Hand-over note: visit to a visitor-services company that equips museum foyers and exhibition halls

They want a wheeled, human-shaped reception robot: a screen in the chest, two arms that gesture and a head that turns to the guest. It greets people, gives information and points the way. They would build and repair 12 a year in their own kiosk workshop. Two fitters do the assembly, and hard mould tooling is out.

**Place.** Indoors, on polished stone and short carpet, with 1:12 ramps and open stair heads. At most 1.8 m tall, 800 mm wide with the arms down, 650 mm deep and 55 kg, so that two people can lift it into a van.

**Screen.** Their own 9.7 inch tablet, 240 × 170 × 7.5 mm, with a camera and a home button at the short sides. Its centre must be 1.0 to 1.3 m up, for standing and seated guests.

**Moving.** At least 0.4 m/s. It must stop before a wheel reaches a stair edge.

**Gestures.** An arm rises forward to level within 2.5 s, and 45° out to the side. The face turns 75° each way, and the upper body 25° while the base stands still. Each hand carries 0.2 kg hung on it.

**Power.** 24 V battery, 4 hours at an average of 90 W.

**People.** Guests will touch it, children too. It must survive a 100 N sideways knock on the head, 250 N leaned on a shoulder and 30 N sideways on a hand. No moving gap may trap a finger.

**Stopping.** One button cuts wheels and arms but leaves the screen alive. One person must be able to push a dead robot away. Operator controls fit 22 mm panel holes to IEC 60947-5-1, as on their kiosks.

**Service.** One fitter must reach battery, drives and electronics without stripping the whole body.

## Design

**What the hall asks of the base**

I size the drive at the 55 kg limit. A 1:12 ramp pulls back with 55 × 9.81 / 12 = 45 N, or 1.7 N m on each 150 mm wheel. The harder cases come from people. The 100 N knock lands about 1.53 m up, and the 250 N lean acts about 0.29 m off centre. Each puts roughly 75 N m into the waist.

**Standing still with the power off**

A two-wheel balancing base would be slim, but it falls when the stop button cuts its drives. I use two drive wheels on the middle line and four unsprung swivel castors.

Rigidly mounted drive wheels fail on the ramp. The castors touch down 218 mm ahead of and behind the axle, so at the ramp's foot the wheels would hang 218 / 12 / 2 = 9.1 mm in the air. Each wheel therefore sits on a trailing arm, 120 mm from pivot to axle, that swings 5° each way: 10.5 mm down and up. A soft spring and the arm's weight put about 120 N on each tyre, and 99 N at full droop. At a friction of 0.4 that still grips with 79 N, against the 45 N needed.

The gearmotors are 60 W, 50:1, and give 7 N m rated. At 60 rpm the robot does 0.47 m/s. Each wheel hub runs in its own two bearings, so the motor shaft carries only torque.

**Stopping before the stairs**

Four floor sensors look out through the skirt's sides. Their spots lie 200 mm beyond the trailing castors and 97 mm outside the tyres. Braking is limited by grip, and its drag lifts the trailing arms, which leaves about 198 of the 240 N on the two tyres: 198 × 0.4 = 79 N, or 1.44 m/s² at 55 kg, so the skid is 0.47² / 2.88 = 77 mm. I allow 70 mm more for the electronics and brakes to act. That makes 147 mm on the level.

**A skeleton inside removable skins**

Load-bearing shells would save pieces, but then taking a panel off for service would weaken the robot. So an 8 mm aluminium plate carries a welded frame of 20 × 20 × 1.5 mm steel tube. The frame carries the waist, and an aluminium box of folded and flat plates forms the torso. The battery stands low in front.

The waist turns on a hollow 50 mm shaft in two bearings 50 mm apart. The 75 N m loads each with about 1.5 kN, well under its static rating of about 6 kN.

The shoulder shaft is 20 mm outside and 13 mm inside. A 250 N lean acts 101 mm beyond its outer bearing: 25,400 N mm / 645 mm³ = 39 MPa, which is light for 6061-T6.

**Nine servo axes**

A servo is rated at a third of its stall torque. The needs below rest on estimated masses of 0.9 kg for the shoulder, 0.6 kg for the upper arm and 0.4 kg for forearm and hand.

- **Shoulder pitch:** a level arm with its payload needs about 4.7 N m. A servo rated at 2 N m on the shaft itself could not hold it for long. A 56:22 toothed belt raises that to 4.9 N m after losses, and the servo hangs below the shaft. A small plate with a bearing steadies the free end of its pulley.
- **Shoulder roll:** about 2.9 N m at full lift, against 3.9 N m from a 29:14 gear stage.
- **Elbow:** about 1.1 N m against 1.6 N m, driven directly.
- **Waist:** about 1 kg m² with both arms raised × 1.4 rad/s² = 1.4 N m, against 4.6 N m.
- **Head tilt:** a 1 kg head 35 mm off its axis needs at most 0.35 N m, against 1 N m. Pan only has to turn the head's inertia, and has 1.5 N m.

A 30 N push on a hand puts 30 × 0.53 = 16 N m on the roll axis, more than the 3.9 N m to which the controller holds the servo. The arm gives way until a dog on the sector's hub meets the stop blocks in the shoulder. At elbow and head, bearings on both sides of the servo take the side load, and the horn slides on two dowels.

**Processes for twelve robots**

- **Skirt:** it curves one way only, so it is laser-cut 3 mm ABS, bent hot where needed.
- **Hip, belt, chest, back and fenders:** double-curved, so vacuum-formed ABS. This asks for 3° of draft on the large shells and for openings routed afterwards.
- **Head, arm covers, elbow pieces and gears:** powder-printed PA12. Bosses, bearing seats and cages come in one piece with no tool. Printed fits get 0.3 mm of play, and bearings are bonded into it.
- **Plates and brackets:** laser-cut, folded where needed. Holes that matter are drilled, reamed or tapped in a jig.
- **Shafts, housings and hubs:** turned, because bearing seats need it.

I buy the motors, servos, wheels, castors, bearings, belts, battery, sensors and electronics, except for the control board, which is our own.

**Screen, eyes and wiring**

The chest leans back 23°. Behind its window, two rails on the torso frame hold the tablet with its centre 1,165 mm up. A laser scanner looks out at the waist. Depth cameras look through the chest slot and the belly, and a camera sits in the head.

Nine leads pass the 36 mm bore of the waist shaft. Servo leads run through the 13 mm bores of shoulders and neck, with slack at each joint.

The battery holds 24 × 20 = 480 Wh. The stop button works through a safety relay and two contactors in series. They cut servos and wheel drives and close the wheel brakes, while computer and tablet stay on the logic supply. A squeeze grip at the back of the hip frees both brakes by cable, without power, for as long as it is held.

**Building and opening it**

The fitters mount castors and wheel arms on the plate, then the frame, battery and power tray. The waist unit comes next, and the bonded skirt sides are lowered over it. Torso, arms and head follow, and the chest and back shells close it. The skirt front comes off for the battery, the service cover for the base electronics, the hip back for the waist drive and the back shell for the torso.

**Check against the brief**

- Size: met, at 1,610 mm high, 712 mm wide and 575 mm deep. The wider castor stance asked for below makes it about 765 mm wide, which leaves 17 mm a side for the contact strip.
- Mass: estimated at 44 kg, possibly 50 kg; to be weighed. The ballast asked for below brings it to the full 55 kg. For two people to lift it, the frame still needs handles.
- Tablet and screen height: met, 1,165 mm.
- Speed: met on the level and uphill, 0.47 m/s; missed downhill, where the tilt sensor holds it to 0.2 m/s so that it can stop before an edge. For 0.4 m/s there, the floor sensors must look 0.4² / 0.6 + 0.06 = 0.33 m ahead, or the customer must agree to the creep, which is still to be asked. Ramp: met by calculation, with only 1.4 mm of wheel travel to spare. Short carpet: to be tested.
- Stair edge: met by calculation on dry stone; to be tested on wet stone. On the level the robot needs 147 mm of the 200 mm. Where a 1:12 ramp runs down to an edge, the slope takes 45 N of the 79 N, and at full speed it would need about 250 mm, so a tilt sensor on the control board makes it creep downhill at 0.2 m/s. At a friction of 0.3 and with only 85 N on each tyre even that would slide on, as 147 × 0.3 = 44 N can't hold 45 N. With 120 N on each, braking leaves 207 N on the two, and 207 × 0.3 = 62 N stops it in 0.2² / 0.6 + 0.03 = 0.1 m.
- Gestures: met. Forward lift reaches 100°, with level in about 2 s, starting and stopping included; side lift 60°, head ±90°, waist ±30°.
- Payload: not shown yet. On estimated arm masses shoulder pitch has only 0.2 N m left, so the arm must be weighed before release, and a heavier one needs a stronger servo or a larger belt ratio. Until then long level poses are to be avoided.
- Running time: met, 480 / 90 = 5.3 h when new.
- Knocks and leans: the shafts and waist bearings hold by calculation, with 75,000 / 8,970 = 8 MPa in the waist shaft and 14,300 / 645 = 22 MPa in the neck shaft; the printed pieces are to be tested. A steady push of 100 N on the head is missed: with the castors trailing inward, 165 − 18 = 147 mm off the middle, 50 × 9.81 × 147 / 1,530 = 47 N sideways overturns the robot, or 41 N if it weighs 44 kg. The castors must stand at least 312 mm off the middle however they swivel, with the floor sensors moved out too, and ballast must bring the robot to 55 kg: 55 × 9.81 × 312 / 1,530 = 110 N. Its lean and the sprung wheels use up most of the 10 N to spare, so a push test must confirm it. That costs access and lifting.
- Finger traps: missed at the shoulders, upper arms, elbows, neck and squeeze grip. The waist keeps a constant gap of 4 mm, but the crook of a bending elbow and the gap under a nodding chin close to a few millimetres, and the roll gears run open. At stall their teeth would press with 11.8 / 0.058 = 200 N, so the controller holds roll to its rated 3.9 N m. That still leaves 3.9 / 0.058 = 67 N. A rigid guard would block the lifting arm, so a stiff rubber bellows from shoulder cap to upper arm must close off the gears. Elbow and neck have gaps of only 19 mm before they even move, so sleeves must cover these, and outside the sleeves elbow and chin must stop with 25 mm still open, at the cost of some bend and nod. The upper arm comes down to about 12 mm from the torso's side, and 6 mm at its hard stop, so the shoulders must stand 20 mm further out, which makes 752 mm across the arms. The bars of the squeeze grip stand 28 mm apart and close to 3 mm over its 25 mm stroke, so a latched cap must cover it, which also keeps children off the brakes.
- Stop button and 22 mm controls: met, with 22.3 mm holes. Arms have no brakes and sink after a stop. How fast must be measured with the payload on; if it can hurt a guest, shoulder pitch needs a brake.
- Pushing it when dead: about 25 N expected; to be tested. A 1:12 ramp pulls with 45 N, so with a knob that locks, a freed robot would roll off by itself. The squeeze grip, in a 22 mm hole at the back of the hip, brakes again when let go.
- Service access: met for battery and electronics, missed for the wheel motors. They stand tail to tail with 20 mm between them, less than the 32 mm shaft, so fender, wheel, spring and the arm's pivot must be undone before one comes out. The wider base has room to set each wheel arm and its spring 10 mm further out. That makes the gap 40 mm, so spring and pivot need not be undone.
- Twelve a year without hard moulds: met, as the vacuum-forming tools can be milled from board. The two fitters' hours per robot are still to be worked out.

The skirt has no bumper: contact is noticed only when a wheel lags its command. It needs a contact strip all round that cuts the wheel drives. The unsprung 50 mm castors want a smooth floor.

Not yet in the model that follows:

- Holding up its release: stance and ballast, handles, finger protection, contact strip and, unless the customer agrees to the downhill creep, floor sensors that look further ahead.
- Due with the wider base, so before release too: room for the wheel motors.

design.py (build123d, millimetres) builds the pieces and their assembly, and ends with product, the parts list, where each made piece names the folder of its shop programs. Its other words: bodies: what moves as one, the first standing still; joins: how the copies of a body hold; joints: a tree, each at 0 in the pose drawn; stops: copies that meet at the end of a range; couples: gears, screws, belts and cables; rolls: how it runs on the floor; springs: their two ends; cables: drawn only; order: each copy with the way it comes from, and how far; show: about six seconds of the product at work; along: threaded on before the wire is fixed; yearly: how many are made in a year; spec: the ratings, loads, sizes and flows of such a product; drives: what moves each axis; tools: tool points with their payload. Part 1 of 4:

FILE: design.py
"""Wheeled humanoid reception robot: two drive wheels, a waist, a two-axis neck and two three-axis gesture arms."""

import math
from functools import cache
from types import SimpleNamespace as Sizes

from build123d import *


# The robot faces -y; its own left is +x. An outline is a list of corners (u, v) or (u, v, radius).

# ---- Standard parts
CLEAR = {3: 3.4, 4: 4.5, 5: 5.5, 6: 6.6}
PILOT = {2.9: 2.3, 3.5: 2.8, 4.2: 3.3}
HEADS = {"ISO4762": {3: (5.5, 3), 4: (7, 4), 5: (8.5, 5), 6: (10, 6), 8: (13, 8)}, "ISO7380": {3: (5.7, 1.65), 4: (7.6, 2.2)}, "TAPPING": {2.9: (5.5, 2.4), 3.5: (6.6, 2.9), 4.2: (8, 3.4)}}
PITCH = {3: 0.5, 4: 0.7, 5: 0.8, 6: 1, 8: 1.25, 22: 1}
BEARINGS = {"625": (5, 16, 5), "688": (8, 16, 5), "6804": (20, 32, 7), "6810": (50, 65, 7)}
CLINCH = {4: (5.4, 7.9)}  # hole and body of a clinch nut
RIVET_NUT = Sizes(d=6, length=10)  # M4, flush head
PANEL_HOLE = 22.3  # 22 mm panel devices to IEC 60947-5-1
INSERTS = {4: (5, 6), 5: (6, 7)}  # diameter and length of a heat-set insert
CLIP_20 = (19, 1.3, 1.2, 2.6)  # DIN 471: groove, its width, thickness, rim
LEAD_IN = 0.5
GRIP, SEAT = 0.02, 0.01  # interference of a dowel or bush in a reamed hole, and of a bearing's inner ring (m5)
DOWEL_OVER = 0.006  # ISO 2338 m6
SLIDE = 0.02  # play in an H7 seat: of an outer ring, which retaining compound holds, and of a dowel that comes out
TAIL_PLAY, RELIEF = 0.05, 0.2  # off a shaft's diameter before and between its bearing seats
PLAY = 0.3  # wherever printed nylon fits another piece; bearings and dowels are bonded into it

# ---- Shells
WALL, EDGE = 3, 10  # formed and heat-bent ABS
DRAFT = 3  # on the formed shells' flanks
SEAM, GAP = 0.15, 1  # a trimmed rim's bond line; the gap between shells that come off
PAST_RIM = 8  # a forming tool runs on past the trim line
SKIRT_HALF, HEM, CREASE, HIP_TOP, BELT_TOP, TORSO_HEM = 216, 30, 523, 757, 795, 802
SKIRT_FRONT = [(-172, CREASE), (-225, 490, 150), (-326, 270, 480), (-288, HEM)]
SKIRT_REAR_Y = 250
SKIRT_BACK = [(SKIRT_REAR_Y, HEM), (SKIRT_REAR_Y, 300, 300), (128, CREASE)]
SKIRT_DECK = Sizes(front=-170, rear=125, opening=(370, 240), opening_y=-22)
CORNER_STRIP = Sizes(t=6, width=30, z=(60, 510), screws=[(-278, 100), (-283, 270), (-233, 425)])
COVER_BLOCK = Sizes(size=(20, 30, 20), low_z=110, from_top=60)
REAR_DEVICES = [("Charge socket", (-140, 170)), ("Main switch", (140, 170)), ("Sonar", (-60, 170)), ("Sonar", (60, 170))]
FENDER = Sizes(out=62, inner=(92, 228, 70), outer=(86, 170, 64), edge=7, arch=(84, 170, 60))  # half length, top, corner radius
FENDER_BLOCK = Sizes(width=60, depth=20, bottom=180, screws=[(-20, 190), (20, 190)])
HIP = [(171, 790, 22), (187, 635, 500), (220, 485, 22)]
HIP_FRONT = [(-123, 810), (-132, 640, 300), (-181, 470)]
HIP_BACK = [(96, 810), (96, 640, 300), (128, 470)]
HIP_PAD = Sizes(size=(18, 56), z=699, pitch=38)
BRAKE_GRIP = Sizes(z=690, depth=30, reach=78, bars=[(84, 14, 28, 10), (110, 22, 66, 14)])  # each bar's width, height, distance from the hip, thickness
HIP_TIE = Sizes(at=(135, -72), width=26, t=9, foot=32)
HIP_NOTCH = [(45, 691), (106, HIP_TOP)]
BELT = [(169, -127, 14), (176, 0, 200), (171, 96, 14)]
BELT_EDGE = 9
BELT_HOLE = 106
LAP = 12  # bonded overlap of the black inlays
TORSO = [(167, 765, 22), (213, 1030, 700), (206, 1416, 17), (92, 1416, 18), (68, 1398, 16)]
LEAN, SCREEN_Y, SCREEN_Z = 23, -180, 1165
CHEST = Plane((0, SCREEN_Y, SCREEN_Z), (1, 0, 0), (0, -math.cos(math.radians(LEAN)), math.sin(math.radians(LEAN))))
TORSO_FRONT = [(SCREEN_Y + (z - SCREEN_Z) * math.tan(math.radians(LEAN)), z, r) for z, r in ((1440, 0), (1080, 300))] + [(-130, 740)]
BACK_Y = 93
TORSO_BACK = [(58, 1440), (BACK_Y, 1330, 200), (BACK_Y, 900, 400), (84, 740)]
BEZEL = Sizes(size=(260, 180), corner=14, proud=7, slope=42, edge=5, root=11)
SCREEN, SLOT, SLOT_UP, WINDOW_R = (198, 148), (306, 82), 161, 3.5
TABLET = Sizes(size=(240, 170, 7.5), eyes=108, eye_d=13)  # 9.7 inch tablet: camera and home button at the short sides
TABLET_PLUG = Sizes(tongue=(6.5, 8.3, 2.5), body=(9, 12, 5), tail=14)  # right-angle USB-C plug beside the home button
TORSO_NOTCH = [(85, 865), (153, TORSO_HEM)]
PAN_Z, PAN_HOLE = TORSO_HEM - SEAM - WALL, 64  # two pans close the torso from below, under 4 mm above the belt
VENT = Sizes(width=6, pitch=11, rows=4, length=44)
SPEAKERS, FAN_AT, INLETS = [(-85, 1130), (85, 1130)], (0, 1130), [(-55, 970), (0, 970), (55, 970)]
STOP_AT, RESET_AT = (0, 1255), (-60, 1255)
SPEAKER, FAN = Sizes(holes=56, flange=4), Sizes(holes=50, flange=15)

# ---- Base
PLATE = Sizes(t=8, half=210, front=-280, rear=244, chamfer=32, bay=(112, 48), corner=4)
FLOOR = HEM + PLATE.t
WHEEL = Sizes(d=150, width=34, rim=126, web=6, x=245, bolts=34)
AXLE_Z = WHEEL.d / 2
MOTOR = Sizes(square=80, gearbox=55, length=160, brake=30, holes=66, offset=15, boss=(32, 3), shaft=12, shaft_length=32, x=170, lever=(12, 4), eye=70)
KEY = Sizes(w=4, length=25, seat=2.5, z=18.5)  # DIN 6885 A 4 x 4 x 25
# Each drive wheel trails on a sprung arm, 10.5 mm down and up: the foot and the crest of a 1:12 ramp take 9.1. The rigid castors carry about half of the weight and steady the robot; they climb edges of 5 mm.
SWING = Sizes(t=8, pivot=(-120, 63), boss=17, low=46, top=134, heel=(44, 93), heel_top=96, droop=5, bump=5)
PIVOT = Sizes(d=16, spigot=14, collar=(28, 3), thread=(8, 16), block=(45, 50, 40), screws=[(x, y) for x in (-14, 14) for y in (-18, 18)], bush=(20, 16), flange=(24, 2), clip=(15.2, 1.1, 1, 2.2))
SPRING = Sizes(at=(198, 70), z=65, wire=1.8, outer=24, coils=12, free=138, fitted=70)  # 0.8 N/mm and 54 N: with the arm's weight, 120 N on the tyre; 99 N at full droop, 141 N at full bump
SPRING_SEAT = Sizes(t=3, width=44, reach=32, height=25, hole=13, screws=[(-12, 15), (12, 15)])
SPRING_ROD = Sizes(d=10, guide=18, head=(26, 4), thread=(6, 14))
AXLE = Sizes(name="Wheel", bearing="6804", plate=SWING.t, body=40, length=53, sunk=10, flange=(64, 6), bolts=(4, 4, 52), tapped=False, clip=CLIP_20)  # z = 0 is the arm's outer face
HUB = Sizes(tail=-3, bore=12.1, bore_length=29, relief=16.5, flange=(44, 8), pilot=(24, 5))  # the motor's shaft has play in the bore, and gives only torque
CASTOR = Sizes(d=50, width=20, trail=18, height=70, plate=52, plate_t=3, holes=38, sweep=49)
CASTORS = [(x, y) for y in (-236, 200) for x in (165, -165)]
BRIDGE = Sizes(t=5, width=56, foot=88, screws=[(-16, 74), (16, 74)])
# Four floor sensors look out through the skirt's sides, abreast of the castors: lean degrees from plumb toward the nearer end, and out degrees away from the side.
# Their spots lie 200 mm beyond the trailing castors and 97 mm outside the tyres, so at any angle an edge meets a spot 200 mm before a wheel.
FLOOR_SENSOR = Sizes(size=(26, 14, 14), z=250, lean=36, out=25, back=26, screws=[(-18, -11), (-18, 11)], mount=(28, 32), window=(30, 10))
BATTERY = Sizes(size=(160, 134, 190), y=-154, terminals=[(-55, 45), (55, 45)], cover=(30, 14))
TRAY = Sizes(t=2, half=103, lip=24, screws=[(x, y) for x in (-95, 95) for y in (-14, 14)], strap=50, pad=5.5, foam=8)
EARTH_AT = (-110, 110)
SKIRT_BRACKET = Sizes(t=2, width=40, foot=19, height=44, y=116, screws=[(-12, -12), (-12, 12)], screw_z=32)
FRAME = Sizes(tube=20, wall=1.5, x=130, y=66, top=739, braces=(300, 600), bar=(300, 30, 5), screws=(-100, -50, 50, 100), vent=3.5)
POST_LENGTH = FRAME.top - FLOOR - 2 * FRAME.bar[2]
POWER_TRAY = Sizes(size=(280, 230, 2), z=375, screws_z=(275, 475))
CABLE_CLAMP = Sizes(at=(74, 103), d=11, height=12, foot=14)
POWER_UNITS = {  # size, distance of the two ears, places on the tray
    "Wheel driver": ((61, 96, 26), 73, [(-60, -58), (60, -58)]),
    "Converter": ((74, 74, 32), 86, [(64, 46)]),
    "Inrush limiter": ((36, 50, 28), 48, [(-84, 46)]),
    "Fuse block": ((44, 80, 32), 56, [(-19, 46)]),
}
BASE_UNITS = {  # the same, on the base plate behind the frame
    "Contactor": ((36, 50, 48), 48, [(20, 113), (84, 113)]),
    "Safety relay": ((70, 80, 32), 82, [(45, 190)]),
    "Sensor box": ((30, 100, 26), 42, [(-45, 160)]),
}

# ---- Drives
HORN, SERVO_THREAD = 5, 6
LARGE = Sizes(name="Large", width=40, length=61, height=41, nose=13, horn=28, circle=20, holes=[(x, y) for x in (18, 42) for y in (-15, 15)])
SMALL = Sizes(name="Small", width=25, length=45, height=35, nose=10, horn=20, circle=14, holes=[(x, y) for x in (16, 30) for y in (-8.5, 8.5)])
STRONG = Sizes(**{**vars(SMALL), "name": "Elbow"})  # the small case with a stronger motor
PRESSURE_ANGLE, BACKLASH, PINION_GRIP = 25, 0.4, 8
# Two dowels carry the torque from each horn or flange. They stand waxed in its reamed holes, and the piece is put over them with wet adhesive in its own: so they set at the true pitch, and the piece comes off again.
HORN_DOWEL, FLANGE_DOWEL = Sizes(d=4, length=8, proud=3), Sizes(d=5, length=10, proud=5)
STOP_PIN, OVERRUN = 5, 4  # a hard stop lies 4 degrees past each end of a range, within one turn of the servo's encoder
MESH_HOLE, BELT_TAKE_UP = 3.9, 3  # a servo shifts on its M3 screws to set the gears' mesh, or in slots to tension the belt
BELT_PITCH, BELT_WIDTH, BELT_BACK, PITCH_LINE = 5, 9, 1.7, 0.57  # HTD 425-5M-9
# A turning joint: z = 0 is the plate's face, +z the way to the link, +x the way to the servo. Bolts are (count, thread, circle); clip is (groove, width, thickness, rim) to DIN 471;
# flat is the depth of the shaft's driving flat; nose is the room between plate and wheel; stop is the stop pin's (radius, length).
WAIST = Sizes(name="Waist", bearing="6810", servo=LARGE, span=(-30, 30), plate=8, body=80, length=49, sunk=0, flange=(140, 8), bolts=(6, 6, 120), tapped=False, hollow=36, flat=4, set_screw=(5, 16), neck=8, out=(100, 8), out_bolts=(6, 5, 80), pilot=50,
              clip=(47, 2.15, 2, 4.5), nose=5, stop=(50, 16), module=2, teeth=(62, 24), centres=86, face=14, hub=(72, 14))
NECK = Sizes(name="Neck", bearing="6804", servo=SMALL, span=(-90, 90), plate=6, body=40, length=41, sunk=0, flange=(64, 6), bolts=(4, 4, 52), tapped=False, hollow=13, flat=1.5, set_screw=(4, 12), neck=13, out=(44, 6), out_bolts=(4, 4, 32), pilot=20,
             clip=CLIP_20, nose=5, stop=(25.5, 10), module=2, teeth=(30, 18), centres=48, face=10, hub=(42, 12))
SHOULDER = Sizes(name="Shoulder", bearing="6804", servo=LARGE, span=(-30, 100), plate=3, body=40, length=58, sunk=0, flange=(64, 7), bolts=(4, 4, 52), tapped=True, hollow=13, flat=1.5, set_screw=(4, 12), neck=39, out=(44, 6), out_bolts=(4, 4, 32), pilot=20,
                 clip=CLIP_20, nose=6, stop=(36, 16), teeth=(56, 22), centres=111.7, face=13, hub=(42, 10))
STOP_RING, CLAMP_RING = Sizes(d=88, bore=30, t=3), Sizes(d=42, bore=21, t=2)
STEADY = Sizes(t=6, spacer=20, bearing="625", pin=16, outline=[(-14, -21, 13), (48, -21, 5), (48, 21, 5), (-14, 21, 13)])
SPIGOT = 3
SERVO_LEAD = 4.5  # 3 x 0.5 mm2; its 9 x 5 plug passes a 13 mm bore beside another lead
WAIST_LEADS = {"supply": (-7, 7, CABLE_CLAMP.d), "computer": (10, 6, 5), "hub": (-13, -2, 4), "stop": (3, 13, 5), "waist": (3, -2, SERVO_LEAD), "left wheel": (9, -10, 4.5), "right wheel": (-9, -9, 4.5),
               "sensors": (0, -13, 5), "lidar": (13, -2, 4)}  # x, y, diameter
# A knuckle (elbow, head tilt): the servo lies along x in a cage, with a bearing in each end wall. A trunnion goes through each cheek of the fork, and its collar bears on the inner ring.
# So the bearings take all thrust and side load. The horn floats 1 mm short of the drive trunnion, whose dowels slide in it: the servo gives only torque.
KNUCKLE = Sizes(back=-20, half=30, width=32, gap=1, cheek=9, bridge=25, heel=22, window=(12, 22, 43))
DRIVE_END = Sizes(name="Drive", way=1, bearing="6804", wall=9, hub=20, journal=9, flange=(38, 3), circle=31, radius=20)
IDLER_END = Sizes(name="Idler", way=-1, bearing="688", wall=10, hub=16, journal=6, flange=(26, 3), circle=19, radius=14)  # its small cheek leaves the servo's screws in reach
TRUNNION = Sizes(screw_hole=3.1, dowel_hole=4.2, spigot=(5.95, 2))

# ---- Torso frame
WAIST_Z = FRAME.top + WAIST.plate
WAIST_PLATE, BELT_SCREWS = (300, 168), [(x, y) for x in (-70, 70) for y in (-72, 72)]
LIDAR = Sizes(y=-100, body=(38, 14), head=(35, 25), ears=50, nose=(34, -110))  # hangs through the waist plate's nose, and scans 140 degrees through the belt's tongue, 729 mm above the floor
TORSO_PLATE = (326, 120, 6)
TORSO_FLOOR_Z = WAIST_Z + WAIST.length + WAIST.neck + WAIST.out[1]
DECK_Z, PITCH_Z = 1349, 1290
SIDE = Sizes(x=135, half=55, flange=27, screws=16, ends=(-35, 35), nuts_z=(960, 1100, 1240), windows=[(900, 90), (1030, 110)], window=56)
SIDE_Z = (TORSO_FLOOR_Z + TORSO_PLATE[2], DECK_Z - TORSO_PLATE[2])
SIDE_SCREWS = [(s * (SIDE.x + SIDE.screws), z) for s in (1, -1) for z in SIDE.nuts_z]
BULKHEAD = Sizes(t=3, outline=[(160, 885, 8), (162, 1170, 30), (192, 1200, 10), (192, 1255, 10), (120, 1330, 10)], windows=[(-108, 1010, 40, 120), (108, 1010, 40, 120), (0, 1250, 110, 40), (-112, 1165, 36, 110), (112, 1165, 36, 110)])
BULKHEAD_Y = -SIDE.half - BULKHEAD.t
UPPER_POSTS, LOWER_POSTS, POST_D = [(178, 1225), (-178, 1225)], [(105, 915), (-105, 915)], 20
RAIL = Sizes(x=78, t=12, screws_z=(1110, 1215), rib=10)
COMPUTER = Sizes(size=(117, 112, 37), z=1140, holes=75)  # VESA 75
DEPTH_CAMERA = Sizes(size=(250, 36, 38), z=1304, holes=(-95, 95))
# The floor camera looks down through the belly inlay, past the skirt's bulge: it sees from the floor 90 mm ahead of the skirt up to 17 degrees above level, where the depth camera's view takes over.
FLOOR_CAMERA = Sizes(size=(97, 30, 24), at=(-120, 856), down=28, holes=(-22, 22))
CAMERA_ARM = Sizes(pad=(60, 24, 5), web=14, foot=(888, 924), screws_z=(897, 915))
BOARD = Sizes(size=(150, 100, 1.6), corner=3, z=985, holes=[(x, y) for x in (-70, 70) for y in (-45, 45)], spacer=8)
USB_HUB = Sizes(size=(104, 36, 24), z=1058, holes=(-40, 40))
SERVO_SOCKETS, SOCKET_PITCH = ["left elbow", "left roll", "left pitch", "pan", "waist", "tilt", "right pitch", "right roll", "right elbow"], 15
PLUGS = {**{name: ((k - 4) * SOCKET_PITCH, -4) for k, name in enumerate(SERVO_SOCKETS)},
         "supply": (0, -39), "left wheel": (-48, 43), "right wheel": (48, 43), "fan": (52, -40), "computer": (-20, 32), "sensors": (56, 31), "stop": (-62, 31)}

# ---- Arm: x and z from the roll axis of the left arm
ROLL_X, ROLL_Z, SPLAY, LIMB_X = 294, 1165, 3, -16
ROLL = Sizes(module=4, teeth=(29, 14), face=10, slot=14, gap_at=90 - SPLAY, count=(10, 3), hub=(26, 28), lug=(15, 22, 12), bearing="688", window=(24, 41))
# The pin clamps sleeve, inner ring, spacer, inner ring and sleeve into one steel column. The sleeves stand proud of the lugs and are bonded in them; the hub has 1 mm to each lug
ROLL_STACK = Sizes(proud=0.5, short=0.5, deeper=0.5)
# Hard stops: two dogs on the sector's hub meet a block inside each lug. block is the angles of its two faces; dogs are (tip, root) widths in degrees
ROLL_STOP = Sizes(span=(0, 60), block=(105, 125), radii=(15, 27), dogs=[(9, 45), (18, 60)], width=26)
ROLL_CENTRES = ROLL.module * sum(ROLL.teeth) / 2
SHOULDER_FRONT = [(-90, -30, 20), (43, -30, 20), (53, 95, 300), (52, 148, 22), (4, 183, 22), (-90, 183, 20)]
SHOULDER_SIDE = [(30, -40), (59, 62, 120), (59, 200)]
SHOULDER_EDGE, SKIN = 16, 2.5
SHOULDER_IN = SIDE.x + SHOULDER.plate + SHOULDER.length + SHOULDER.neck + SHOULDER.out[1] - ROLL_X
SHOULDER_BOX = Sizes(wall=3, back=5, floor=(35, 40), chamfer=16, open_x=33, cable=(-29, -14, 11))
CAP = [(6, 190), (-53, 50), (-32, 17, 30), (-10, -4, 14), (10, -3, 14), (48, 48, 10), (70, 56), (70, 190)]
CAP_SCREWS = Sizes(y=28, z=63, seat=44)
SPAR = Sizes(size=(30, 20), wall=2, z=(-203, -45), bolts=(-55, -80, -168, -193), covers=(-108, -140), sleeve=8, plug=44)
ARM_FRONT = [(30, 20, 14), (38, -36, 60), (62, -82, 55), (43, -170, 200), (48, -235, 14)]
ARM_SIDE = [(29, 30), (31, -30, 20), (44, -58, 16), (48, -100, 16), (40, -165, 150), (40, -245)]
ARM_TOP = [(24, -5, 35), (46, -42), (70, -42)]
ARM_HEM, ARM_EDGE, GEAR_SLOT = -205, 11, (16, 50)
ARM_SCOOP, ARM_CREASES = Sizes(width=26, bottom=-28), Sizes(z=(-50, -92), length=(56, 84), width=2.5, depth=0.8)  # on the front cover
ELBOW_Z = -250
ELBOW_PLATE = Sizes(size=(84, 72, 4), corner=9, cable=(26, 0, 11))
FORK = Sizes(width=40, floor=5, plug=22, screw_z=-44)
FOREARM = Sizes(d=65, wall=1.5, z=(-35, -225), sleeve=70)  # z from the elbow
CUFF, PALM, TIP = (-87, -126), (-141, -204), (-207, -281)
TIP_SLANT, TIP_EDGE = [(-45, -150), (-45, -232), (-8, -276, 60), (45, -284), (45, -150)], 11

# ---- Neck and head: from the tilt axis
TILT_Z = 1495
YOKE_Z = DECK_Z + NECK.length + NECK.neck + NECK.out[1]
YOKE = Sizes(d=(52, 78), cone=31, height=40, floor=6, rib=3.5, cable=(36, 14))
HEAD = [  # half width, front, rear, bottom, top, then the radii at chin, brow, crown and nape
    (72, -78, 82, -49, 115, 18, 62, 55, 30),
    (96, -50, 66, -41, 84, 14, 46, 42, 24),
    (104, -32, 52, -27, 66, 12, 32, 30, 18),
]
HEAD_WALL, NECK_OPENING = 3.5, (86, 116)
VISOR = Sizes(t=2, width=120, bottom=-29, end=-6, ledge=7)
HEAD_SCREWS = [(x, z) for z in (28, -25) for x in (66, -66)]
HEAD_BRACKET = Sizes(bar=(146, 10, 12), nose=30)
HEAD_CAMERA = Sizes(size=(56, 26, 24), holes=(-14, 14))


# ======== Sketches and features that the pieces share

UP = (Align.CENTER, Align.CENTER, Align.MIN)
DOWN = (Align.CENTER, Align.CENTER, Align.MAX)


def level(z):
    return Plane.XY.offset(z)


def front(y):
    """The plane at y that looks forward; its u and v are x and z."""
    return Plane.XZ.offset(-y)


def flank(x):
    """The plane at x that looks to +x; its u and v are y and z."""
    return Plane.YZ.offset(x)


def both(half):
    """A whole outline from its half at +u."""
    return half + [(-c[0], *c[1:]) for c in half[::-1]]


def square(pitch, at=(0, 0)):
    return [(at[0] + u * pitch / 2, at[1] + v * pitch / 2) for u in (-1, 1) for v in (-1, 1)]


def polar(radius, degrees):
    return radius * math.cos(math.radians(degrees)), radius * math.sin(math.radians(degrees))


def ring_of(count, diameter):
    return [polar(diameter / 2, (k + 0.5) * 360 / count) for k in range(count)]


def outline(corners, inset=0):
    """The face inside these corners, or inset from them all round."""
    if inset:
        turn = sum(a[0] * b[1] - a[1] * b[0] for a, b in zip(corners, corners[1:] + corners[:1]))
        corners = shifted([corners[-1], *corners, corners[0]], math.copysign(inset, turn))[1:-1]
    with BuildSketch() as sketch:
        Polygon(*[c[:2] for c in corners], align=None)
        for u, v, *radius in corners:
            if radius and radius[0]:
                fillet(sketch.vertices().sort_by_distance((u, v, 0))[0], radius[0])
    face = sketch.face()
    return face if face.normal_at().Z > 0 else -face


def oblong(width, height, radius=0, at=(0, 0)):
    return [(at[0] + u * width / 2, at[1] + v * height / 2, radius) for u, v in ((-1, -1), (1, -1), (1, 1), (-1, 1))]


def shifted(path, t):
    """The path that runs t to the left of this one, with concentric bends."""
    points = [Vector(*c[:2]) for c in path]
    lefts = [Vector(0, 0, 1).cross(b - a).normalized() for a, b in zip(points, points[1:])]
    result = []
    for corner, point, before, after in zip(path, points, [lefts[0], *lefts], [*lefts, lefts[-1]]):
        moved = point + (before + after) * (t / (1 + before.dot(after)))
        result.append((moved.X, moved.Y, corner[2] - t * math.copysign(1, before.cross(after).Z) if len(corner) > 2 and corner[2] else 0))
    return result


def strip(path, t):
    """The section of a bent sheet that lies to the left of the path."""
    return path + shifted(path, t)[::-1]


def prism(plane, corners, depth, mode=Mode.ADD, centred=False):
    """Extrudes an outline from the plane."""
    extrude((plane.offset(-depth / 2) if centred else plane) * outline(corners), amount=depth, dir=plane.z_dir, mode=mode)


def bosses(plane, points, diameter, depth, mode=Mode.ADD):
    with BuildSketch() as sketch:
        with Locations(*points):
            Circle(diameter / 2)
    extrude([plane * face for face in sketch.faces()], amount=depth, dir=plane.z_dir, mode=mode)


def holes(plane, points, diameter, depth):
    bosses(plane, points, diameter, depth, Mode.SUBTRACT)


def turned(profile, plane=Plane.XY, mode=Mode.ADD):
    """Revolves a profile of (radius, height) about the plane's normal."""
    revolve(plane.location * Plane.XZ.location * outline(profile), Axis(plane.origin, plane.z_dir), mode=mode)


def between(low, high):
    """Keeps what lies between two heights."""
    prism(level(low), oblong(900, 900), high - low, Mode.INTERSECT)


def facing(low, high, side=-1):
    """The plane through two (y, z) points, with its origin at the first; it looks forward, or back for side = 1."""
    along = Vector(0, high[0] - low[0], high[1] - low[1]).normalized()
    return Plane((0, *low[:2]), (-side, 0, 0), Vector(-side, 0, 0).cross(along))


def hull(face_view, side_view, edge, inset=0, pull=0):
    """The body that has both outlines, with rounded edges where they meet. With pull = -1 or 1 it is one half, drafted toward that end of y."""
    with BuildPart() as column:
        if pull:
            extrude(Plane((0, -pull * PAST_RIM, 0), (-pull, 0, 0), (0, pull, 0)) * outline(face_view, inset), amount=260, taper=DRAFT)
        else:
            extrude(Plane.XZ * outline(face_view, inset), amount=100, both=True)
    with BuildPart() as beam:
        extrude(Plane.YZ * outline(side_view, inset), amount=300, both=True)
    with BuildPart() as body:
        add(column.part)
        add(beam.part, mode=Mode.INTERSECT)
        fillet([e for e in body.edges() if all(p.part.shell().distance_to(e.position_at(0.5)) < 1e-3 for p in (column, beam))], edge - inset)
    return body.part


def involute(module, teeth, angles):
    """Flanks of the teeth at those angles, each as root, three points of its involute up, three down, and root."""
    pitch = module * teeth / 2
    base, tip, root = pitch * math.cos(math.radians(PRESSURE_ANGLE)), pitch + module, pitch - 1.25 * module
    unrolled = lambda r: math.degrees(math.tan(math.acos(base / r)) - math.acos(base / r))
    half = lambda r: 90 / teeth - math.degrees(BACKLASH / 4 / pitch) + unrolled(pitch) - unrolled(max(r, base))
    radii = (root, max(base, root + 0.2 * module), pitch, tip)
    return [[polar(r, a - half(r)) for r in radii] + [polar(r, a + half(r)) for r in radii[::-1]] for a in angles]


def gear(module, teeth, first, count=None, rest=()):
    """A spur gear's face with a tooth at the angle first; a sector has count teeth and closes through rest."""
    rows = involute(module, teeth, [first + k * 360 / teeth for k in range(count or teeth)])
    with BuildSketch() as sketch:
        with BuildLine():
            for row, following in zip(rows, [*rows[1:], None]):
                Line(row[0], row[1])
                ThreePointArc(*row[1:4])
                Line(row[3], row[4])
                ThreePointArc(*row[4:7])
                Polyline(row[6], row[7], *([following[0]] if following else [*rest, rows[0][0]]))
        make_face()
    return sketch.face()


def pulley_radius(teeth):
    return teeth * BELT_PITCH / (2 * math.pi) - PITCH_LINE


def pulley(teeth):
    """The face of an HTD 5M pulley."""
    with BuildSketch() as sketch:
        Circle(pulley_radius(teeth))
        with PolarLocations(pulley_radius(teeth) - 0.55, teeth):
            Circle(1.6, mode=Mode.SUBTRACT)
    return sketch.face()


def ring_d(bearing):
    """Outside diameter of a bearing's inner ring."""
    bore, outside, _ = BEARINGS[bearing]
    return round(bore + 0.32 * (outside - bore), 1)


def collar_d(bearing):
    """A shoulder that touches only the inner ring."""
    return math.floor(ring_d(bearing))


# ======== Skirt, hip and belt

def make_skirt_front():
    with BuildPart() as panel:
        prism(Plane.YZ, strip(SKIRT_FRONT, WALL), 2 * SKIRT_HALF, centred=True)
    return panel.part


REAR_LOW = facing((SKIRT_REAR_Y, 0), SKIRT_BACK[1], 1)
REAR_HIGH = facing(SKIRT_BACK[2], (2 * SKIRT_BACK[2][0] - SKIRT_BACK[1][0], 2 * CREASE - SKIRT_BACK[1][1]), 1)
BLOCK_X = SKIRT_HALF - WALL - COVER_BLOCK.size[0] / 2
COVER_SCREWS = [(plane, [(BLOCK_X, v), (-BLOCK_X, v)]) for plane, v in ((REAR_LOW, COVER_BLOCK.low_z), (REAR_HIGH, -COVER_BLOCK.from_top))]


def make_skirt_back():
    """Service cover"""
    with BuildPart() as panel:
        prism(Plane.YZ, strip(SKIRT_BACK, WALL), 2 * SKIRT_HALF, centred=True)
        for plane, points in COVER_SCREWS:
            holes(plane, points, CLEAR[4], -WALL)
        holes(REAR_LOW, [at for _, at in REAR_DEVICES], PANEL_HOLE, -WALL)
        for u in (-60, 0, 60):
            for row in range(VENT.rows):
                prism(REAR_HIGH, oblong(VENT.length, VENT.width, VENT.width / 2 - 0.1, (u, -COVER_BLOCK.from_top - row * VENT.pitch)), -WALL, Mode.SUBTRACT)
    return panel.part


def arch(half, top, radius, bottom=0):
    return both([(half, bottom), (half, top, radius)])


SENSOR_WINDOWS = [Plane((0, y, FLOOR_SENSOR.z), (0, math.copysign(math.sin(math.radians(FLOOR_SENSOR.lean)), y), -math.cos(math.radians(FLOOR_SENSOR.lean))), (1, 0, 0)) for x, y in CASTORS if x > 0]
SENSOR_SEAT = Plane(Rot(0, FLOOR_SENSOR.out, 0) * Pos(-FLOOR_SENSOR.back, 0, -FLOOR_SENSOR.size[2] / 2))


def make_skirt_side():
    with BuildPart() as panel:
        prism(Plane.YZ, shifted(SKIRT_FRONT, WALL) + shifted(SKIRT_BACK, WALL), WALL, centred=True)
        between(HEM + 0.5, CREASE - WALL)
        prism(Plane.YZ, arch(*FENDER.arch), 2 * WALL, Mode.SUBTRACT, centred=True)
        holes(flank(-WALL), [(s * SKIRT_BRACKET.y, FLOOR + SKIRT_BRACKET.screw_z) for s in (-1, 1)] + FENDER_BLOCK.screws + CORNER_STRIP.screws, CLEAR[4], 2 * WALL)
        for plane in SENSOR_WINDOWS:
            with BuildSketch(plane):
                SlotOverall(*FLOOR_SENSOR.window)
            extrude(amount=WALL, both=True, mode=Mode.SUBTRACT)
    return panel.part


def make_sensor_mount():
    """A wedge, bonded inside the skirt's side, that aims a floor sensor through the window at its origin"""
    length, width = FLOOR_SENSOR.mount
    with BuildPart() as wedge:
        prism(SENSOR_SEAT, oblong(length, width, 0, (-length / 2, 0)), -length)
        between(WALL / 2, length)
        holes(SENSOR_SEAT, FLOOR_SENSOR.screws, PILOT[2.9], -8)
    return wedge.part


def make_corner_strip():
    """Bonded to the skirt's front, and screwed to its side, so that the front comes off for the battery"""
    with BuildPart() as rib:
        prism(Plane.YZ, strip(shifted(SKIRT_FRONT, WALL), CORNER_STRIP.width), CORNER_STRIP.t, centred=True)
        between(*CORNER_STRIP.z)
        holes(flank(-CORNER_STRIP.t / 2), CORNER_STRIP.screws, INSERTS[4][0], CORNER_STRIP.t)
    return rib.part


def make_skirt_deck():
    d = SKIRT_DECK
    with BuildPart() as deck:
        prism(Plane.XY, oblong(2 * SKIRT_HALF, d.rear - d.front, 0, (0, (d.front + d.rear) / 2)), WALL)
        prism(Plane.XY, oblong(*d.opening, 20, (0, d.opening_y)), WALL, Mode.SUBTRACT)
    return deck.part


def make_cover_block():
    with BuildPart() as block:
        Box(*COVER_BLOCK.size, align=DOWN)
        holes(Plane.XY, [(0, 0)], PILOT[4.2], -COVER_BLOCK.size[2])
    return block.part


@cache
def fender_body(inset):
    f = FENDER
    slope = (f.inner[1] - f.outer[1]) / f.out
    with BuildPart() as body:
        sections = []
        for x in (-PAST_RIM, f.out - inset):
            half, top, radius = (a + (b - a) * x / f.out for a, b in zip(f.inner, f.outer))
            sections.append(flank(x) * outline(both([(half - inset, x / 10, 12 - inset), (half - inset, top - inset * math.hypot(1, slope), radius - inset)])))
        loft(sections, ruled=True)
        fillet(body.faces().sort_by(Axis.X)[-1].edges(), f.edge - inset)
    return body.part


def make_fender():
    with BuildPart() as fender:
        add(fender_body(0))
        add(fender_body(WALL), mode=Mode.SUBTRACT)
        prism(flank(SEAM), oblong(400, 400, 0, (0, HEM + 200.5)), 100, Mode.INTERSECT)
    return fender.part


def make_fender_block():
    """Bonded under the fender's roof; two screws from inside the skirt hold it"""
    b = FENDER_BLOCK
    with BuildPart() as block:
        prism(Plane.YZ, oblong(b.width, 100, 0, (0, b.bottom + 50)), b.depth)
        add(fender_body(WALL), mode=Mode.INTERSECT)
        holes(Plane.YZ, b.screws, PILOT[4.2], b.depth)
    return block.part


def half_view(profile, pull):
    """A shell's side outline, closed beyond its rim."""
    return profile + [(-pull * 40, profile[-1][1]), (-pull * 40, profile[0][1])]


@cache
def hip_body(pull, inset):
    return hull(both(HIP), half_view(HIP_FRONT if pull < 0 else HIP_BACK, pull), EDGE, inset, pull)


def trimmed(pull, low, high):
    """Keeps the half of a shell on that side of the seam, between two heights."""
    prism(level(low), oblong(600, 400, 0, (0, pull * (200 + GAP / 2))), high - low, Mode.INTERSECT)


def notch(corners, past):
    """A trapezoid notch from its floor and mouth corners, running on past the edge."""
    (x0, z0), (x1, z1) = corners
    return both([(x0, z0, 6), (x1 + past * (x1 - x0) / abs(z1 - z0), z1 + math.copysign(past, z1 - z0))])


def make_hip_front():
    with BuildPart() as shell:
        add(hip_body(-1, 0))
        add(hip_body(-1, WALL), mode=Mode.SUBTRACT)
        trimmed(-1, CREASE + SEAM, HIP_TOP)
        prism(front(-100), notch(HIP_NOTCH, 12), 60, Mode.SUBTRACT)
    return shell.part


HIP_Y = HIP_BACK[0][0]
HIP_SCREWS = [(s * FRAME.x, HIP_PAD.z + t * HIP_PAD.pitch / 2) for s in (1, -1) for t in (1, -1)]


def make_hip_back():
    """Comes off for the waist drive"""
    with BuildPart() as shell:
        add(hip_body(1, 0))
        add(hip_body(1, WALL), mode=Mode.SUBTRACT)
        trimmed(1, CREASE + GAP, HIP_TOP)
        holes(front(HIP_Y), HIP_SCREWS, CLEAR[4], WALL)
        holes(front(HIP_Y), [(0, BRAKE_GRIP.z)], PANEL_HOLE, WALL)
    return shell.part


def make_hip_pad():
    """Spans from a frame post to the hip's back"""
    depth = HIP_Y - WALL - FRAME.y - FRAME.tube / 2
    with BuildPart() as pad:
        prism(Plane.XY, oblong(*HIP_PAD.size, 4), depth)
        holes(Plane.XY, [(0, t * HIP_PAD.pitch / 2) for t in (1, -1)], CLEAR[5], depth)
    return pad.part


def wall_at(low, high, z):
    """The inner face of a flat stretch of a front shell, with its origin at height z."""
    plane = facing(low, high).offset(-WALL)
    return plane.shift_origin(plane.origin + plane.y_dir * ((z - plane.origin.Z) / plane.y_dir.Z))


TONGUE_AT = wall_at(HIP_FRONT[1], HIP_FRONT[0], HIP_TOP - 0.5)
BELLY_AT = wall_at(TORSO_FRONT[2], TORSO_FRONT[1], TORSO_HEM)


def make_hip_tie():
    """Bonded inside the hip's front and screwed onto the waist plate, so that a push on the hip goes into the frame"""
    t = HIP_TIE
    wall = lambda z, off=0: (wall_at(HIP_FRONT[1], HIP_FRONT[0], WAIST_Z + z).origin.Y - t.at[1] + off, z)
    with BuildPart() as tie:
        prism(Plane.YZ, [(10, 0), (10, t.t), wall(t.t), wall(-t.foot), wall(-t.foot, 4), (-WAIST_PLATE[1] / 2 - t.at[1] - 3, 0)], t.width, centred=True)
        holes(Plane.XY, [(0, 0)], CLEAR[4], t.t)
    return tie.part


def make_belt_tongue():
    (x0, z0), (x1, z1) = HIP_NOTCH
    with BuildPart() as inlay:
        prism(Plane.XY, both([(x0 + LAP / 2, z0 - z1 - LAP, 4), (x1 + LAP, -LAP / 2, 3), (x1 + LAP, 0)]), -WALL)
    return inlay.part


def make_belly_inlay():
    (x0, z0), (x1, z1) = TORSO_NOTCH
    with BuildPart() as inlay:
        prism(Plane.XY, both([(x1, 0), (x1, LAP * 1.5, 4), (x0 + LAP / 2, z0 - z1 + LAP + 2, 4)]), -WALL)
    return inlay.part


@cache
def belt_body(inset):
    with BuildPart() as body:
        extrude(level(-PAST_RIM) * outline(both(BELT), inset), amount=PAST_RIM + BELT_TOP - HIP_TOP - inset, taper=DRAFT)
        fillet(body.faces().sort_by(Axis.Z)[-1].edges(), BELT_EDGE - inset)
    return body.part


def belt_half(side):
    """Slides out from under the torso; its two screws are reached with the chest or the back shell off."""
    with BuildPart() as belt:
        add(belt_body(0))
        add(belt_body(WALL), mode=Mode.SUBTRACT)
        trimmed(side, GAP, 100)
        holes(Plane.XY, [(0, 0)], BELT_HOLE, 100)
        holes(Plane.XY, BELT_SCREWS, CLEAR[4], 100)
    return belt.part


def make_belt_front():
    return belt_half(-1)


def make_belt_back():
    return belt_half(1)


# ======== Torso shells

@cache
def torso_body(pull, inset):
    plain = hull(both(TORSO), half_view(TORSO_FRONT if pull < 0 else TORSO_BACK, pull), EDGE, inset, pull)
    if pull > 0:
        return plain
    with BuildPart() as bezel:
        face = outline(oblong(*BEZEL.size, BEZEL.corner), inset * math.tan(math.radians(45 - BEZEL.slope / 2)))
        extrude(CHEST.offset(BEZEL.proud - inset) * face, amount=-70, taper=-BEZEL.slope)
        fillet(bezel.faces().sort_by(Axis(CHEST.origin, CHEST.z_dir))[-1].edges(), BEZEL.edge - inset)
    with BuildPart() as body:
        add(plain)
        add(bezel.part)
        fillet([e for e in body.edges() if all(p.shell().distance_to(e.position_at(0.5)) < 1e-3 for p in (plain, bezel.part))], BEZEL.root + inset)
    return body.part


SHOULDER_PASS, NECK_PASS = 28, 30  # half of each hole lies in either shell


def shaft_passes():
    holes(flank(-250), [(0, PITCH_Z)], SHOULDER_PASS, 500)
    holes(level(DECK_Z), [(0, 0)], NECK_PASS, 100)


def make_chest():
    with BuildPart() as shell:
        add(torso_body(-1, 0))
        add(torso_body(-1, WALL), mode=Mode.SUBTRACT)
        trimmed(-1, TORSO_HEM, 1500)
        prism(CHEST.offset(-WALL - 1), oblong(*SLOT, WINDOW_R, (0, SLOT_UP)), 20, Mode.SUBTRACT)
        prism(CHEST, oblong(*SCREEN, WINDOW_R), 20, Mode.SUBTRACT)
        holes(CHEST, [(-TABLET.eyes, 0), (TABLET.eyes, 0)], TABLET.eye_d, 20)
        prism(front(-100), notch(TORSO_NOTCH, 12), 90, Mode.SUBTRACT)
        shaft_passes()
    return shell.part


VENT_SLOTS = [(x, z + (row - (VENT.rows - 1) / 2) * VENT.pitch) for x, z in [*SPEAKERS, FAN_AT, *INLETS] for row in range(VENT.rows)]
BACK_UNITS = [("Speaker", SPEAKER, at) for at in SPEAKERS] + [("Fan", FAN, FAN_AT)]
BACK_SCREWS = SIDE_SCREWS + [p for _, unit, at in BACK_UNITS for p in square(unit.holes, at)]


def make_back_shell():
    with BuildPart() as shell:
        add(torso_body(1, 0))
        add(torso_body(1, WALL), mode=Mode.SUBTRACT)
        trimmed(1, TORSO_HEM, 1500)
        with BuildSketch(front(BACK_Y)):
            with Locations(*VENT_SLOTS):
                SlotOverall(VENT.length - VENT.width, VENT.width)
        extrude(amount=WALL, mode=Mode.SUBTRACT)
        holes(front(BACK_Y), BACK_SCREWS, CLEAR[4], WALL)
        holes(front(BACK_Y), [STOP_AT, RESET_AT], PANEL_HOLE, WALL)
        shaft_passes()
    return shell.part


def at_hem(low, high):
    """Where a straight stretch of an outline crosses the torso's hem."""
    return low[0] + (high[0] - low[0]) * (TORSO_HEM - low[1]) / (high[1] - low[1])


def torso_pan(side, depth):
    """Bonded under a shell's rim. It turns flat over the belt, so that no opening comes and goes for a finger; it comes off with its shell"""
    half = lambda y: at_hem(*TORSO[:2]) - (abs(y) + PAST_RIM) * math.tan(math.radians(DRAFT))
    with BuildPart() as pan:
        prism(Plane.XY, both([(half(GAP / 2), side * GAP / 2, 2), (half(depth), depth, EDGE)]), WALL)
        holes(Plane.XY, [(0, 0)], PAN_HOLE, WALL)
    return pan.part


def make_chest_pan():
    return torso_pan(-1, at_hem(*TORSO_FRONT[-2:]))


def make_back_pan():
    return torso_pan(1, at_hem(*TORSO_BACK[-2:]))


def make_slot_window():
    with BuildPart() as pane:
        prism(Plane.XY, oblong(SLOT[0] + 16, SLOT[1] + 16, 4), -WALL)
    return pane.part


def chest_post(z, low, high):
    """A hollow post from the bulkhead to the flat stretch of the chest between low and high, where it is bonded."""
    wall = wall_at(low, high, z)
    with BuildPart() as post:
        bosses(Plane.XY, [(0, 0)], POST_D, 150)
        holes(level(20), [(0, 0)], POST_D - 8, 150)
        holes(Plane.XY, [(0, 0)], PILOT[4.2], 20)
        split(bisect_by=Plane((0, 0, BULKHEAD_Y - wall.origin.Y), (1, 0, 0), (0, wall.z_dir.Z, -wall.z_dir.Y)), keep=Keep.BOTTOM)
    return post.part


def make_upper_post():
    return chest_post(UPPER_POSTS[0][1], TORSO_FRONT[1], TORSO_FRONT[0])


def make_lower_post():
    return chest_post(LOWER_POSTS[0][1], TORSO_FRONT[2], TORSO_FRONT[1])


TABLET_AT = CHEST.offset(BEZEL.proud - WALL - GAP - TABLET.size[2])


def make_tablet_rail():
    """Stands on the bulkhead and holds the tablet behind the bezel"""
    half = TABLET.size[1] / 2
    seat = [TABLET_AT.from_local_coords((0, v, w)) for v, w in ((half - 4, 0), (-half - 0.3, 0), (-half - 0.3, 3), (-half - 3, 3), (-half - 3, -8))]
    corners = [(p.Y - BULKHEAD_Y, p.Z - SCREEN_Z) for p in seat]
    corners += [(0, corners[-1][1]), (0, corners[0][1])]
    with BuildPart() as rail:
        prism(Plane.YZ, corners, RAIL.t, centred=True)
        extrude(Plane.YZ * outline([(*corners[0], 16), (*corners[4], 16), (-6, corners[4][1], 16), (-6, corners[0][1], 16)], RAIL.rib), amount=RAIL.t, both=True, mode=Mode.SUBTRACT)
        holes(Plane.XZ, [(0, z - SCREEN_Z) for z in RAIL.screws_z], PILOT[4.2], RAIL.rib + 8)
    return rail.part


LOOKING_DOWN = Plane((0, 0, 0), (1, 0, 0), (0, -math.cos(math.radians(FLOOR_CAMERA.down)), -math.sin(math.radians(FLOOR_CAMERA.down))))
FLOOR_CAMERA_SCREWS = [(x, 0) for x in FLOOR_CAMERA.holes]


def make_camera_arm():
    """Reaches down from the bulkhead; its origin is on the floor camera's back"""
    a, (y, z) = CAMERA_ARM, FLOOR_CAMERA.at
    (width, height, t), wall, (low, high) = a.pad, BULKHEAD_Y - y, (v - z for v in a.foot)
    pad = [(p.Y, p.Z) for p in (LOOKING_DOWN.from_local_coords((0, v, -t)) for v in (height / 2, -height / 2))]
    with BuildPart() as arm:
        prism(LOOKING_DOWN, oblong(width, height, 4), -t)
        prism(Plane.YZ, [*pad, (wall, low), (wall, high), (wall - 20, high, 8)], a.web, centred=True)
        holes(LOOKING_DOWN, FLOOR_CAMERA_SCREWS, CLEAR[3], -t)
        holes(front(wall), [(0, v - z) for v in a.screws_z], PILOT[4.2], 13)
    return arm.part


# ======== Base

def turned_round(points):
    """These points and their twins on the robot's other side."""
    return points + [(-x, -y) for x, y in points]


FRAME_SCREWS = turned_round([(x, FRAME.y) for x in FRAME.screws])
SKIRT_BRACKETS = [(SKIRT_HALF - WALL, s * SKIRT_BRACKET.y) for s in (1, -1)]


def either_side(points):
    """These points and their mirror images."""
    return points + [(-x, y) for x, y in points]


def ears(pitch, at=(0, 0)):
    return [(at[0] - pitch / 2, at[1]), (at[0] + pitch / 2, at[1])]


def unit_screws(units):
    return [p for _, pitch, places in units.values() for at in places for p in ears(pitch, at)]


def in_plan(places, points):
    """Where these points of each place lie on the plate."""
    return [tuple((place * Pos(*p)).position)[:2] for place in places for p in points]


NOSE_X, ARM_FACE = CASTORS[0][0] - CASTOR.sweep, MOTOR.x + SWING.t
BRIDGES = [Pos(x, y, FLOOR) * Rot(0, 0, 180 * (y > 0)) for x, y in CASTORS]
SENSOR_MOUNTS = [Plane(w.origin + Vector(s * (SKIRT_HALF - WALL / 2), 0, 0), w.x_dir, (-s, 0, 0)).location for s in (1, -1) for w in SENSOR_WINDOWS]
BLOCK_AT = (MOTOR.x - PIVOT.collar[1] - PIVOT.flange[1] - PIVOT.block[0] / 2, SWING.pivot[0])


def make_base_plate():
    """Cut away for the castors at its corners, and for the swinging gearboxes at its sides."""
    p, (bay_x, bay_y), r = PLATE, PLATE.bay, PLATE.corner
    end = lambda y, castor, way: [(NOSE_X - p.chamfer, y, r), (NOSE_X, y - way * p.chamfer, r), (NOSE_X, castor - way * CASTOR.sweep, 20), (p.half, castor - way * CASTOR.sweep, r), (p.half, way * bay_y, r), (bay_x, way * bay_y, r)]
    with BuildPart() as plate:
        prism(Plane.XY, both(end(p.front, CASTORS[0][1], -1) + end(p.rear, CASTORS[-1][1], 1)[::-1]), p.t)
        holes(Plane.XY, either_side([SPRING.at]), CLEAR[6], p.t)
        holes(Plane.XY, FRAME_SCREWS, CLEAR[5], p.t)
        holes(Plane.XY, in_plan(BRIDGES, BRIDGE.screws), 6, p.t)
        holes(Plane.XY, either_side(in_plan([Pos(*BLOCK_AT)], PIVOT.screws)), 5, p.t)
        holes(Plane.XY, [(x, y + BATTERY.y) for x, y in TRAY.screws] + turned_round([(x + u, y + v) for x, y in SKIRT_BRACKETS for u, v in SKIRT_BRACKET.screws]) + unit_screws(BASE_UNITS) + [EARTH_AT], 4, p.t)
    return plate.part


def hat(span, height, foot, t):
    """The section of a top-hat bracket that stands on v = 0; span and height are inside."""
    half = span / 2
    return strip([(-half - t - foot, 0), (-half, 0, 2 * t), (-half, height, t), (half, height, t), (half, 0, 2 * t), (half + t + foot, 0)], t)


def make_castor_bridge():
    """Reaches out from the plate over its castor; its origin is on the swivel's axis."""
    b, top = BRIDGE, CASTOR.height - FLOOR
    with BuildPart() as bridge:
        prism(Plane.YZ, strip([(-b.width / 2, top), (CASTOR.sweep, top, b.t), (CASTOR.sweep, 0, 2 * b.t), (b.foot, 0)], b.t), b.width, centred=True)
        holes(Plane.XY, b.screws, CLEAR[6], b.t)
        holes(level(top), square(CASTOR.holes), 5, b.t)
    return bridge.part


MOTOR_HOLES = square(MOTOR.holes, (0, MOTOR.offset))


def make_swing_arm():
    """Carries the gearmotor on its inner face and the wheel's housing on its outer one; its heel lands on the plate at full droop. Its origin is on the axle."""
    s, (y, z), droop = SWING, SWING.pivot, math.radians(SWING.droop)
    heel = lambda at: (at, z + (FLOOR - z + (at - y) * math.sin(droop)) / math.cos(droop))
    half, face = MOTOR.square / 2 + 4, Plane.YZ.offset(-s.t / 2)
    corners = [(y - s.boss, s.low, s.boss - 1), (s.heel[0] - 6, s.low, 4), heel(s.heel[0]), (*heel(s.heel[1]), 3), (s.heel[1], s.heel_top, 8), (half, s.top, 10), (-half, s.top, 10), (-half - 16, s.heel_top, 20), (y - s.boss, z + s.boss, s.boss - 1)]
    with BuildPart() as arm:
        prism(face, [(c[0], c[1] - AXLE_Z, *c[2:]) for c in corners], s.t)
        holes(face, [(0, 0)], AXLE.body + 0.3, s.t)
        holes(face, ring_of(AXLE.bolts[0], AXLE.bolts[2]), AXLE.bolts[1], s.t)
        holes(face, MOTOR_HOLES, CLEAR[5], s.t)
        holes(face, [(y, z - AXLE_Z)], PIVOT.spigot, s.t)
        holes(face, [(SPRING.at[1] + u, SPRING.z + v - AXLE_Z) for u, v in SPRING_SEAT.screws], 5, s.t)
    return arm.part


def make_pivot_block():
    length, width, height = PIVOT.block
    with BuildPart() as block:
        Box(length, width, height, align=UP)
        holes(flank(-length / 2), [(0, SWING.pivot[1] - FLOOR)], PIVOT.bush[0], length)
        holes(Plane.XY, PIVOT.screws, CLEAR[5], height)
    return block.part


def tapped_end(thread, z, way):
    """Cuts a blind tapped hole, (size, depth), from the end at z along the axis."""
    d, depth = thread
    core, drilled = round(d - PITCH[d], 1) / 2, depth + 3 * PITCH[d]
    turned([(0, z), (d / 2, z), (d / 2, z + way * depth), (core, z + way * depth), (core, z + way * drilled), (0, z + way * (drilled + 0.6 * core))], mode=Mode.SUBTRACT)


PIVOT_CLIP = -PIVOT.collar[1] - 2 * PIVOT.flange[1] - PIVOT.block[0] - 0.4  # with the arm's end float


def pivot_profile():
    """From the circlip's end to the spigot; z = 0 is the arm's inner face."""
    c, r, (collar, t), spigot, low, high = LEAD_IN, (PIVOT.d - TAIL_PLAY) / 2, PIVOT.collar, (PIVOT.spigot - TAIL_PLAY) / 2, PIVOT_CLIP - 4, SWING.t - 0.5
    return [(0, low), (r - c, low), (r, low + c), (r, -t), (collar / 2, -t), (collar / 2, 0), (spigot, 0), (spigot, high - c), (spigot - c, high), (0, high)]


def clip_groove(clip, z):
    """Cuts the groove of a circlip that bears upward at z."""
    groove, width, _, _ = clip
    turned(oblong(4, width, 0, (groove / 2 + 2, z - width / 2)), mode=Mode.SUBTRACT)


def make_pivot_pin():
    with BuildPart() as pin:
        turned(pivot_profile())
        clip_groove(PIVOT.clip, PIVOT_CLIP)
        tapped_end(PIVOT.thread, pivot_profile()[-1][1], -1)
    return pin.part

def make_spring_seat():
    """Its origin is on the arm's outer face, level with the spring's foot."""
    s = SPRING_SEAT
    with BuildPart() as seat:
        prism(Plane.XZ, strip([(0, s.height), (0, -s.t, 2 * s.t), (s.reach, -s.t)], s.t), s.width, centred=True)
        holes(Plane.YZ, s.screws, CLEAR[5], s.t)
        holes(Plane.XY, [(SPRING.at[0] - ARM_FACE, 0)], s.hole, -s.t)
    return seat.part


def rod_profile():
    r, c, foot = SPRING_ROD, LEAD_IN, SPRING.z - FLOOR
    shoulder, neck = foot + round((SPRING.at[1] + r.guide / 2 - SWING.pivot[0]) * math.tan(math.radians(SWING.bump)), 1), foot + SPRING.fitted
    return [(0, 0), (r.d / 2 - c, 0), (r.d / 2, c), (r.d / 2, shoulder), (r.guide / 2, shoulder), (r.guide / 2, neck), (r.head[0] / 2, neck), (r.head[0] / 2, neck + r.head[1]), (0, neck + r.head[1])]


def make_spring_rod():
    """Stands on the plate through the seat: its head holds the spring down, and its shoulder is the arm's bump stop."""
    with BuildPart() as rod:
        turned(rod_profile())
        tapped_end(SPRING_ROD.thread, 0, 1)
    return rod.part


def make_wheel_spring():
    with BuildPart() as spring:
        bosses(Plane.XY, [(0, 0)], SPRING.outer, SPRING.fitted)
        holes(Plane.XY, [(0, 0)], SPRING.outer - 2 * SPRING.wire, SPRING.fitted)
    return spring.part


def make_wheel_housing():
    """Its inner mouth also centres the gearmotor's boss."""
    return bearing_housing(AXLE)


HUB_FACE, KEYWAY = WHEEL.x - WHEEL.web / 2 - ARM_FACE, MOTOR.shaft / 2 + 1.8


def hub_profile():
    h, c, (rim, t), (pilot, proud) = HUB, LEAD_IN, HUB.flange, HUB.pilot
    collar, web, end, step = collar_d(AXLE.bearing) / 2, HUB_FACE - t, HUB_FACE + proud, h.tail + h.bore_length
    return [(h.bore / 2 + c, h.tail), *seats(AXLE, h.tail), (collar, AXLE.length), (collar, web), (rim / 2 - c, web), (rim / 2, web + c), (rim / 2, HUB_FACE), (pilot / 2, HUB_FACE), (pilot / 2, end - c), (pilot / 2 - c, end),
            (h.relief / 2, end), (h.relief / 2, step), (h.bore / 2, step), (h.bore / 2, h.tail + c)]


def make_wheel_hub():
    """A sleeve that runs in the housing's two bearings."""
    with BuildPart() as hub:
        turned(hub_profile())
        clip_groove(AXLE.clip, lower_seat(AXLE))
        prism(level(HUB.tail), oblong(KEYWAY, KEY.w, 0, (KEYWAY / 2, 0)), HUB.bore_length, Mode.SUBTRACT)
        holes(level(HUB_FACE), ring_of(4, WHEEL.bolts), 5, -HUB.flange[1])
    return hub.part


def make_battery_tray():
    t, half = TRAY.t, BATTERY.size[1] / 2 + TRAY.t + 0.5
    with BuildPart() as tray:
        prism(Plane.YZ, strip([(-half - t, TRAY.lip), (-half - t, 0, 2 * t), (half + t, 0, 2 * t), (half + t, TRAY.lip)], t), 2 * TRAY.half, centred=True)
        holes(Plane.XY, TRAY.screws, CLEAR[4], t)
    return tray.part


STRAP_SPAN, STRAP_HEIGHT = BATTERY.size[0] + 1, BATTERY.size[2] + TRAY.pad


def make_battery_strap():
    with BuildPart() as strap:
        prism(Plane.XZ, hat(STRAP_SPAN, STRAP_HEIGHT, TRAY.half - STRAP_SPAN / 2 - TRAY.t, TRAY.t), TRAY.strap, centred=True)
        holes(Plane.XY, TRAY.screws, CLEAR[4], TRAY.t)
    return strap.part


def make_battery_pad():
    """Foam, drawn free; the strap squeezes it by 31 %."""
    with BuildPart() as pad:
        prism(Plane.XY, oblong(BATTERY.size[0] - 20, TRAY.strap, 3), TRAY.foam)
    return pad.part


def make_skirt_bracket():
    b = SKIRT_BRACKET
    with BuildPart() as bracket:
        prism(Plane.XZ, strip([(-b.foot, 0), (0, 0, 2 * b.t), (0, b.height)], b.t), b.width, centred=True)
        holes(Plane.XY, b.screws, CLEAR[4], b.t)
        holes(Plane.YZ, [(0, b.screw_z)], CLINCH[4][0], -b.t)
    return bracket.part


def box_tube(width, depth, wall, length):
    prism(Plane.XY, oblong(width, depth), length)
    prism(Plane.XY, oblong(width - 2 * wall, depth - 2 * wall), length, Mode.SUBTRACT)


POST_NUTS = HIP_SCREWS + [(s * FRAME.x, z) for s in (1, -1) for z in POWER_TRAY.screws_z]


def make_frame_post():
    with BuildPart() as post:
        box_tube(FRAME.tube, FRAME.tube, FRAME.wall, POST_LENGTH)
        holes(front(FRAME.tube / 2), [(0, z - FLOOR - FRAME.bar[2]) for x, z in POST_NUTS if x > 0], RIVET_NUT.d, FRAME.wall)
    return post.part
